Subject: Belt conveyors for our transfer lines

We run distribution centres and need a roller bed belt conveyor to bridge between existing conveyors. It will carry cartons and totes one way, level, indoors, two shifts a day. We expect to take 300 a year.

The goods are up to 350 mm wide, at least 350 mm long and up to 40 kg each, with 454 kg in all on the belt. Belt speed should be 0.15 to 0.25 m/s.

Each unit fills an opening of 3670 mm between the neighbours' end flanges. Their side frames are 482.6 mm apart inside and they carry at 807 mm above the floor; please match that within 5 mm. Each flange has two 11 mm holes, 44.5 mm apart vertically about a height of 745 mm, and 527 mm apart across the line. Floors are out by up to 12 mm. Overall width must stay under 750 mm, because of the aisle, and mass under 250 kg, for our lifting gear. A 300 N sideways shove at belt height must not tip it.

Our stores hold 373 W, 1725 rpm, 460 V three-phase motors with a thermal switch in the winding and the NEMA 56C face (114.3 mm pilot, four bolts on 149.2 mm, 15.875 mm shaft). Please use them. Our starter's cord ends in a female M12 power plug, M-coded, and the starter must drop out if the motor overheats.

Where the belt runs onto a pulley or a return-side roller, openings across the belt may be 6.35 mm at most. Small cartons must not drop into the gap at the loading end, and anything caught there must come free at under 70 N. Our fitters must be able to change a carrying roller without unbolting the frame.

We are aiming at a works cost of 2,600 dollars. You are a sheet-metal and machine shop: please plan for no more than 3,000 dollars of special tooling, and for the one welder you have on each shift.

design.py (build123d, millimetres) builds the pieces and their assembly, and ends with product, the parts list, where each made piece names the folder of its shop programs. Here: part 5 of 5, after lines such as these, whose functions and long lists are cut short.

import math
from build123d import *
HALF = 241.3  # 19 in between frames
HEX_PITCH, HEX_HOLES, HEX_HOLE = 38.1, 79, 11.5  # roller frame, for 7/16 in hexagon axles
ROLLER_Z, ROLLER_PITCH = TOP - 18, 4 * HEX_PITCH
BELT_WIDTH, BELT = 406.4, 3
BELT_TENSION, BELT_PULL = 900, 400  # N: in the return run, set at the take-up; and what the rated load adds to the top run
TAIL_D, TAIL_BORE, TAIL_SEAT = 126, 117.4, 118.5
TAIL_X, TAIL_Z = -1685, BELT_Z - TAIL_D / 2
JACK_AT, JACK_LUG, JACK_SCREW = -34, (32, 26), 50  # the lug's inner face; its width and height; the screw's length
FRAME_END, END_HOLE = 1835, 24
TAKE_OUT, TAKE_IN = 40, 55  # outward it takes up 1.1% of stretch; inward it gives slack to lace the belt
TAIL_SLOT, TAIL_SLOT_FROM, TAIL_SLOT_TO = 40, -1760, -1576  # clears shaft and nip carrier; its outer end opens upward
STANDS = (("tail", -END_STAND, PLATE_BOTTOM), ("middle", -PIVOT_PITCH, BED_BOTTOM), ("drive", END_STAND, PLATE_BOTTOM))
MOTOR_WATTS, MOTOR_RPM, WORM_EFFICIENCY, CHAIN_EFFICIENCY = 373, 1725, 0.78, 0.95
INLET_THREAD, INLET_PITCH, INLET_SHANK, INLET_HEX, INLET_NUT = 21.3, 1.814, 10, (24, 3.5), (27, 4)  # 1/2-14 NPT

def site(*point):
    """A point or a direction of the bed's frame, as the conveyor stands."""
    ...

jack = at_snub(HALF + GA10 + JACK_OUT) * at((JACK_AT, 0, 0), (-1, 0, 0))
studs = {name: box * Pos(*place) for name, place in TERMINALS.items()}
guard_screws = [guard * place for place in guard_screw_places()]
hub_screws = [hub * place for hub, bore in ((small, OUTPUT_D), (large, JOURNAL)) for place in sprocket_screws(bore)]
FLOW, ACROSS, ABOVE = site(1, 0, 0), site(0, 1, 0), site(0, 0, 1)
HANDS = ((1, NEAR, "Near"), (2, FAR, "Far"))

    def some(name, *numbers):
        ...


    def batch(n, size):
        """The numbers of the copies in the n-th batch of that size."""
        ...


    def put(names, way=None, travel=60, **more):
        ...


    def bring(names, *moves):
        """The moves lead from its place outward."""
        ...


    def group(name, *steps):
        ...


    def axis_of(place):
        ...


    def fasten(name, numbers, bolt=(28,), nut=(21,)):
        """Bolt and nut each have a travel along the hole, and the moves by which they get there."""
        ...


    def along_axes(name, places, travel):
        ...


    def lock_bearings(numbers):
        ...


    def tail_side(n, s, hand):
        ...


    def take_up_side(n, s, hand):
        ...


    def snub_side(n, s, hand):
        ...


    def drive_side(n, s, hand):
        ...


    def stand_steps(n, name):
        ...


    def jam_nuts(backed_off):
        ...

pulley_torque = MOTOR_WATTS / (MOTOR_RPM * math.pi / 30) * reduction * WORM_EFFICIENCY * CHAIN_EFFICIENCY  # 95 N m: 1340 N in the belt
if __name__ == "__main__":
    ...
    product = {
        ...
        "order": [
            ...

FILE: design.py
            put("Return bracket-2", -ABOVE), *fasten("Return", batch(2, 2)), put("@return roller", -ACROSS), bring("Return guard-1", ACROSS * -10, ABOVE * -80),
            put("Return bracket-1", -ACROSS), *fasten("Return", batch(1, 2)),
            # The tail end
            put("@Near knee", -ABOVE), put("@Far knee", -ABOVE), *fasten("Knee", batch(1, 4)),
            group("nip guard", put("Nip guard-1"), *[put(f"{hand} nip carrier-1", ACROSS * s) for _, s, hand in HANDS]),
            *tail_side(*HANDS[1]), put("@nip guard", -ACROSS), put("@roller 21", -ACROSS), *tail_side(*HANDS[0]),
            bring("@tail pulley", FLOW * (TAIL_SLOT_FROM + TAIL_SLOT / 2 - TAIL_X), ABOVE * 150),
            group("tail guard", put("Tail guard-1"), put(some("Tail snub bracket", 1, 2), ABOVE), put("@tail snub", ABOVE, 80), put("Tail snub axle-1", ACROSS, 500)),
            put("@tail guard", -ABOVE, 110), *take_up_side(*HANDS[0]), *take_up_side(*HANDS[1]), *lock_bearings(batch(2, 4)),
            # The drive end
            group("snub guard", put("Snub guard-1"), *[put(f"Snub guard tab-{n}", ACROSS * s) for n, s, _ in HANDS], put("@drive snub", -FLOW, 90), put("Snub axle-1", ACROSS, 520)),
            *drive_side(*HANDS[1]), put("@drive pulley", -ACROSS, 80), put("@snub guard", -ACROSS), *drive_side(*HANDS[0]), *lock_bearings(batch(1, 4)),
            *snub_side(*HANDS[0]), *snub_side(*HANDS[1]), put("Jack nut-1", ACROSS), bring("Jack screw-1", axis_of(jack) * JACK_SCREW, ACROSS * 60),
            group("filler pan", put("Filler pan-1"), put("Pan rib-1", -ABOVE)), put("@filler pan", ABOVE),
            *[step for n, _, _ in HANDS for step in fasten("Pan", batch(n, 2), nut=(30, ABOVE * -40, FLOW * -70, ABOVE * -200))],
            put("Belt guard-1", -ABOVE), *[step for n, s, _ in HANDS for step in fasten("Belt guard", batch(n, 2), bolt=(22, ACROSS * 60 * s))],
            # The stands
            *[step for n, (name, _, _) in enumerate(STANDS, 1) for step in stand_steps(n, name)],
            # The motor base and the gear motor
            group("clip strut", put("Cross strut-1"), put("Bond stud-2", FLOW)),
            put(["@clip strut", "Cross strut-2"], -ABOVE), put(some("Strut screw", *batch(1, 4)), -ABOVE, 80), *[bring(some("Strut nut", *batch(n, 2)), ABOVE * 26, ACROSS * 60 * s) for n, s, _ in HANDS],
            put(some("Rail nut", 2, 4), -ACROSS, 260), put(some("Rail nut", 1, 3), -ACROSS), put(some("Motor rail", 1, 2), -ABOVE), put(some("Rail screw", *batch(1, 4)), -ABOVE, 80),
            put(some("Channel nut", 1, 2), -FLOW, 120), put(some("Channel nut", 3, 4), FLOW, 75), put(some("Channel nut", 5, 6), FLOW, 30),
            group("reducer plate", put("Reducer plate-1"), put("Guard lug-1", -ABOVE)),
            group("gear motor", put(["Motor case-1", "Motor rotor-1", "Terminal board-1", "Lead seal-1", *[f"Stud {part}-{n}" for part in ("washer", "nut") for n in batch(1, len(studs))]]),
                  # On the bench, with the box open: the inlet's leads pass hole and locknut with their rings on, and earth is connected first
                  put("Supply inlet-1", -ABOVE), bring("Inlet locknut-1", ABOVE * INLET_SHANK, ACROSS * -60), put("Earth lock washer-1", -ACROSS), put("Earth nut-1", -ACROSS),
                  *[put(some(f"Terminal {part}", *batch(1, len(studs))), -ACROSS) for part in ("lock washer", "nut")],
                  put("Terminal cover-1", -ACROSS), put(some("Cover screw", *batch(1, 4)), -ACROSS), put("Inlet cap-1", -ABOVE), put("Motor key-1", ABOVE, 10),
                  put(["Reducer housing-1", "Reducer worm-1", "Reducer output-1"], FLOW), *[bring(some("Motor bolt", *batch(n, 2)), FLOW * 27, ACROSS * 60 * s) for n, s, _ in HANDS],
                  put("@reducer plate", ABOVE), put(some("Reducer lock washer", *batch(1, 4)), ABOVE), put(some("Reducer bolt", *batch(1, 4)), ABOVE)),
            put("@gear motor", -ABOVE), put(some("Base lock washer", *batch(1, 4)), -ABOVE, 28), put(some("Base bolt", *batch(1, 4)), -ABOVE, 28),
            group("push bar", put("Push bar-1"), put("Push screw nut-1", FLOW), put("Push screw-1", FLOW, 90)), put("@push bar", -ABOVE), put(some("Push bar bolt", 1, 2), -ABOVE),
            # The frame's bond, while the belt is still off; the clip is closed round the lead and goes on its stud with it
            put(["Bond clip-1", "Bond clip liner-1"], FLOW, 20), put("Bond lock washer-1", ABOVE, 20), put("Bond screw-1", ABOVE, 20),
            put("Bond lock washer-2", ACROSS, 20), put("Bond nut-1", ACROSS, 20), put("Bond lock washer-3", FLOW, 20), put("Bond nut-2", FLOW, 20),
            # The chain and its guard
            group("guard back", put("Guard back-1"), *[put(f"Guard weld nut-{n}", -axis_of(place), 20) for n, place in enumerate(guard_screws, 1)]),
            put("@guard back", -ACROSS, 90), *[put(some(f"Post {part}", 3, 4), -ACROSS) for part in ("lock washer", "bolt")],
            *[put(some(f"Lug {part}", 1, 2), -ACROSS) for part in ("washer", "lock washer", "bolt")],
            put(some("Sprocket key", 1, 2), ABOVE, 10), put(["Small sprocket-1", "Large sprocket-1"], -ACROSS), *along_axes("Sprocket set screw", hub_screws, 30),
            put("Chain-1", in_place="wound"),
            group("guard cover", put("Guard rim-1"), put("Guard face-1", -ACROSS)), put("@guard cover", -ACROSS, 100), *along_axes("Guard screw", guard_screws, 24),
            # The belt comes with its lacing on; it is threaded open, and the pin closes it
            put(["Belt-1", *some("Belt lacing", 1, 2)], in_place="threaded"), put("Lacing pin-1", ACROSS, BELT_WIDTH + 20), put("@pop-out roller", ABOVE),
        ],
        "show": [{"move": {"drive pulley": 720}, "seconds": 4.3, "steady": True}, {"move": jam_nuts(51), "seconds": 0.4}, {"move": {"take-up": -50}, "seconds": 0.8},
                 {"move": {"take-up": 0}, "seconds": 0.8}, {"move": jam_nuts(0), "seconds": 0.4}],
        "spec": {
            "size": [680, 2 * FRAME_END, 821],
            "grams": 190000,
            "volts": 460, "watts": MOTOR_WATTS,
            "mates": [["Motor case-1", "NEMA 56C motor"], ["Reducer housing-1", "NEMA 56C input"], ["Far drive plate-1", "UCFL 206 frame"], ["Drive shaft-1", "keyed shaft 30"],
                      ["Supply inlet-1", "M12x1"], ["Side channel-1", "roller frame", list(site(HEX_PITCH, -HALF, ROLLER_Z)), list(ACROSS)]],
            "work": [{"drive": "drive pulley", "by": "motor", "out": "tail pulley", "newtons": BELT_PULL * TAIL_D / 2, "rated": 1000 * int(pulley_torque)},
                     {"drive": "take-up", "by": "hand", "out": "take-up", "travel": TAKE_IN + TAKE_OUT}],
            "loads": [{"joint": "drive pulley", "newton_metres": int(pulley_torque)}, {"on": "Tail shell-1", "newtons": 2 * BELT_TENSION, "way": list(FLOW)}],
        },
    }
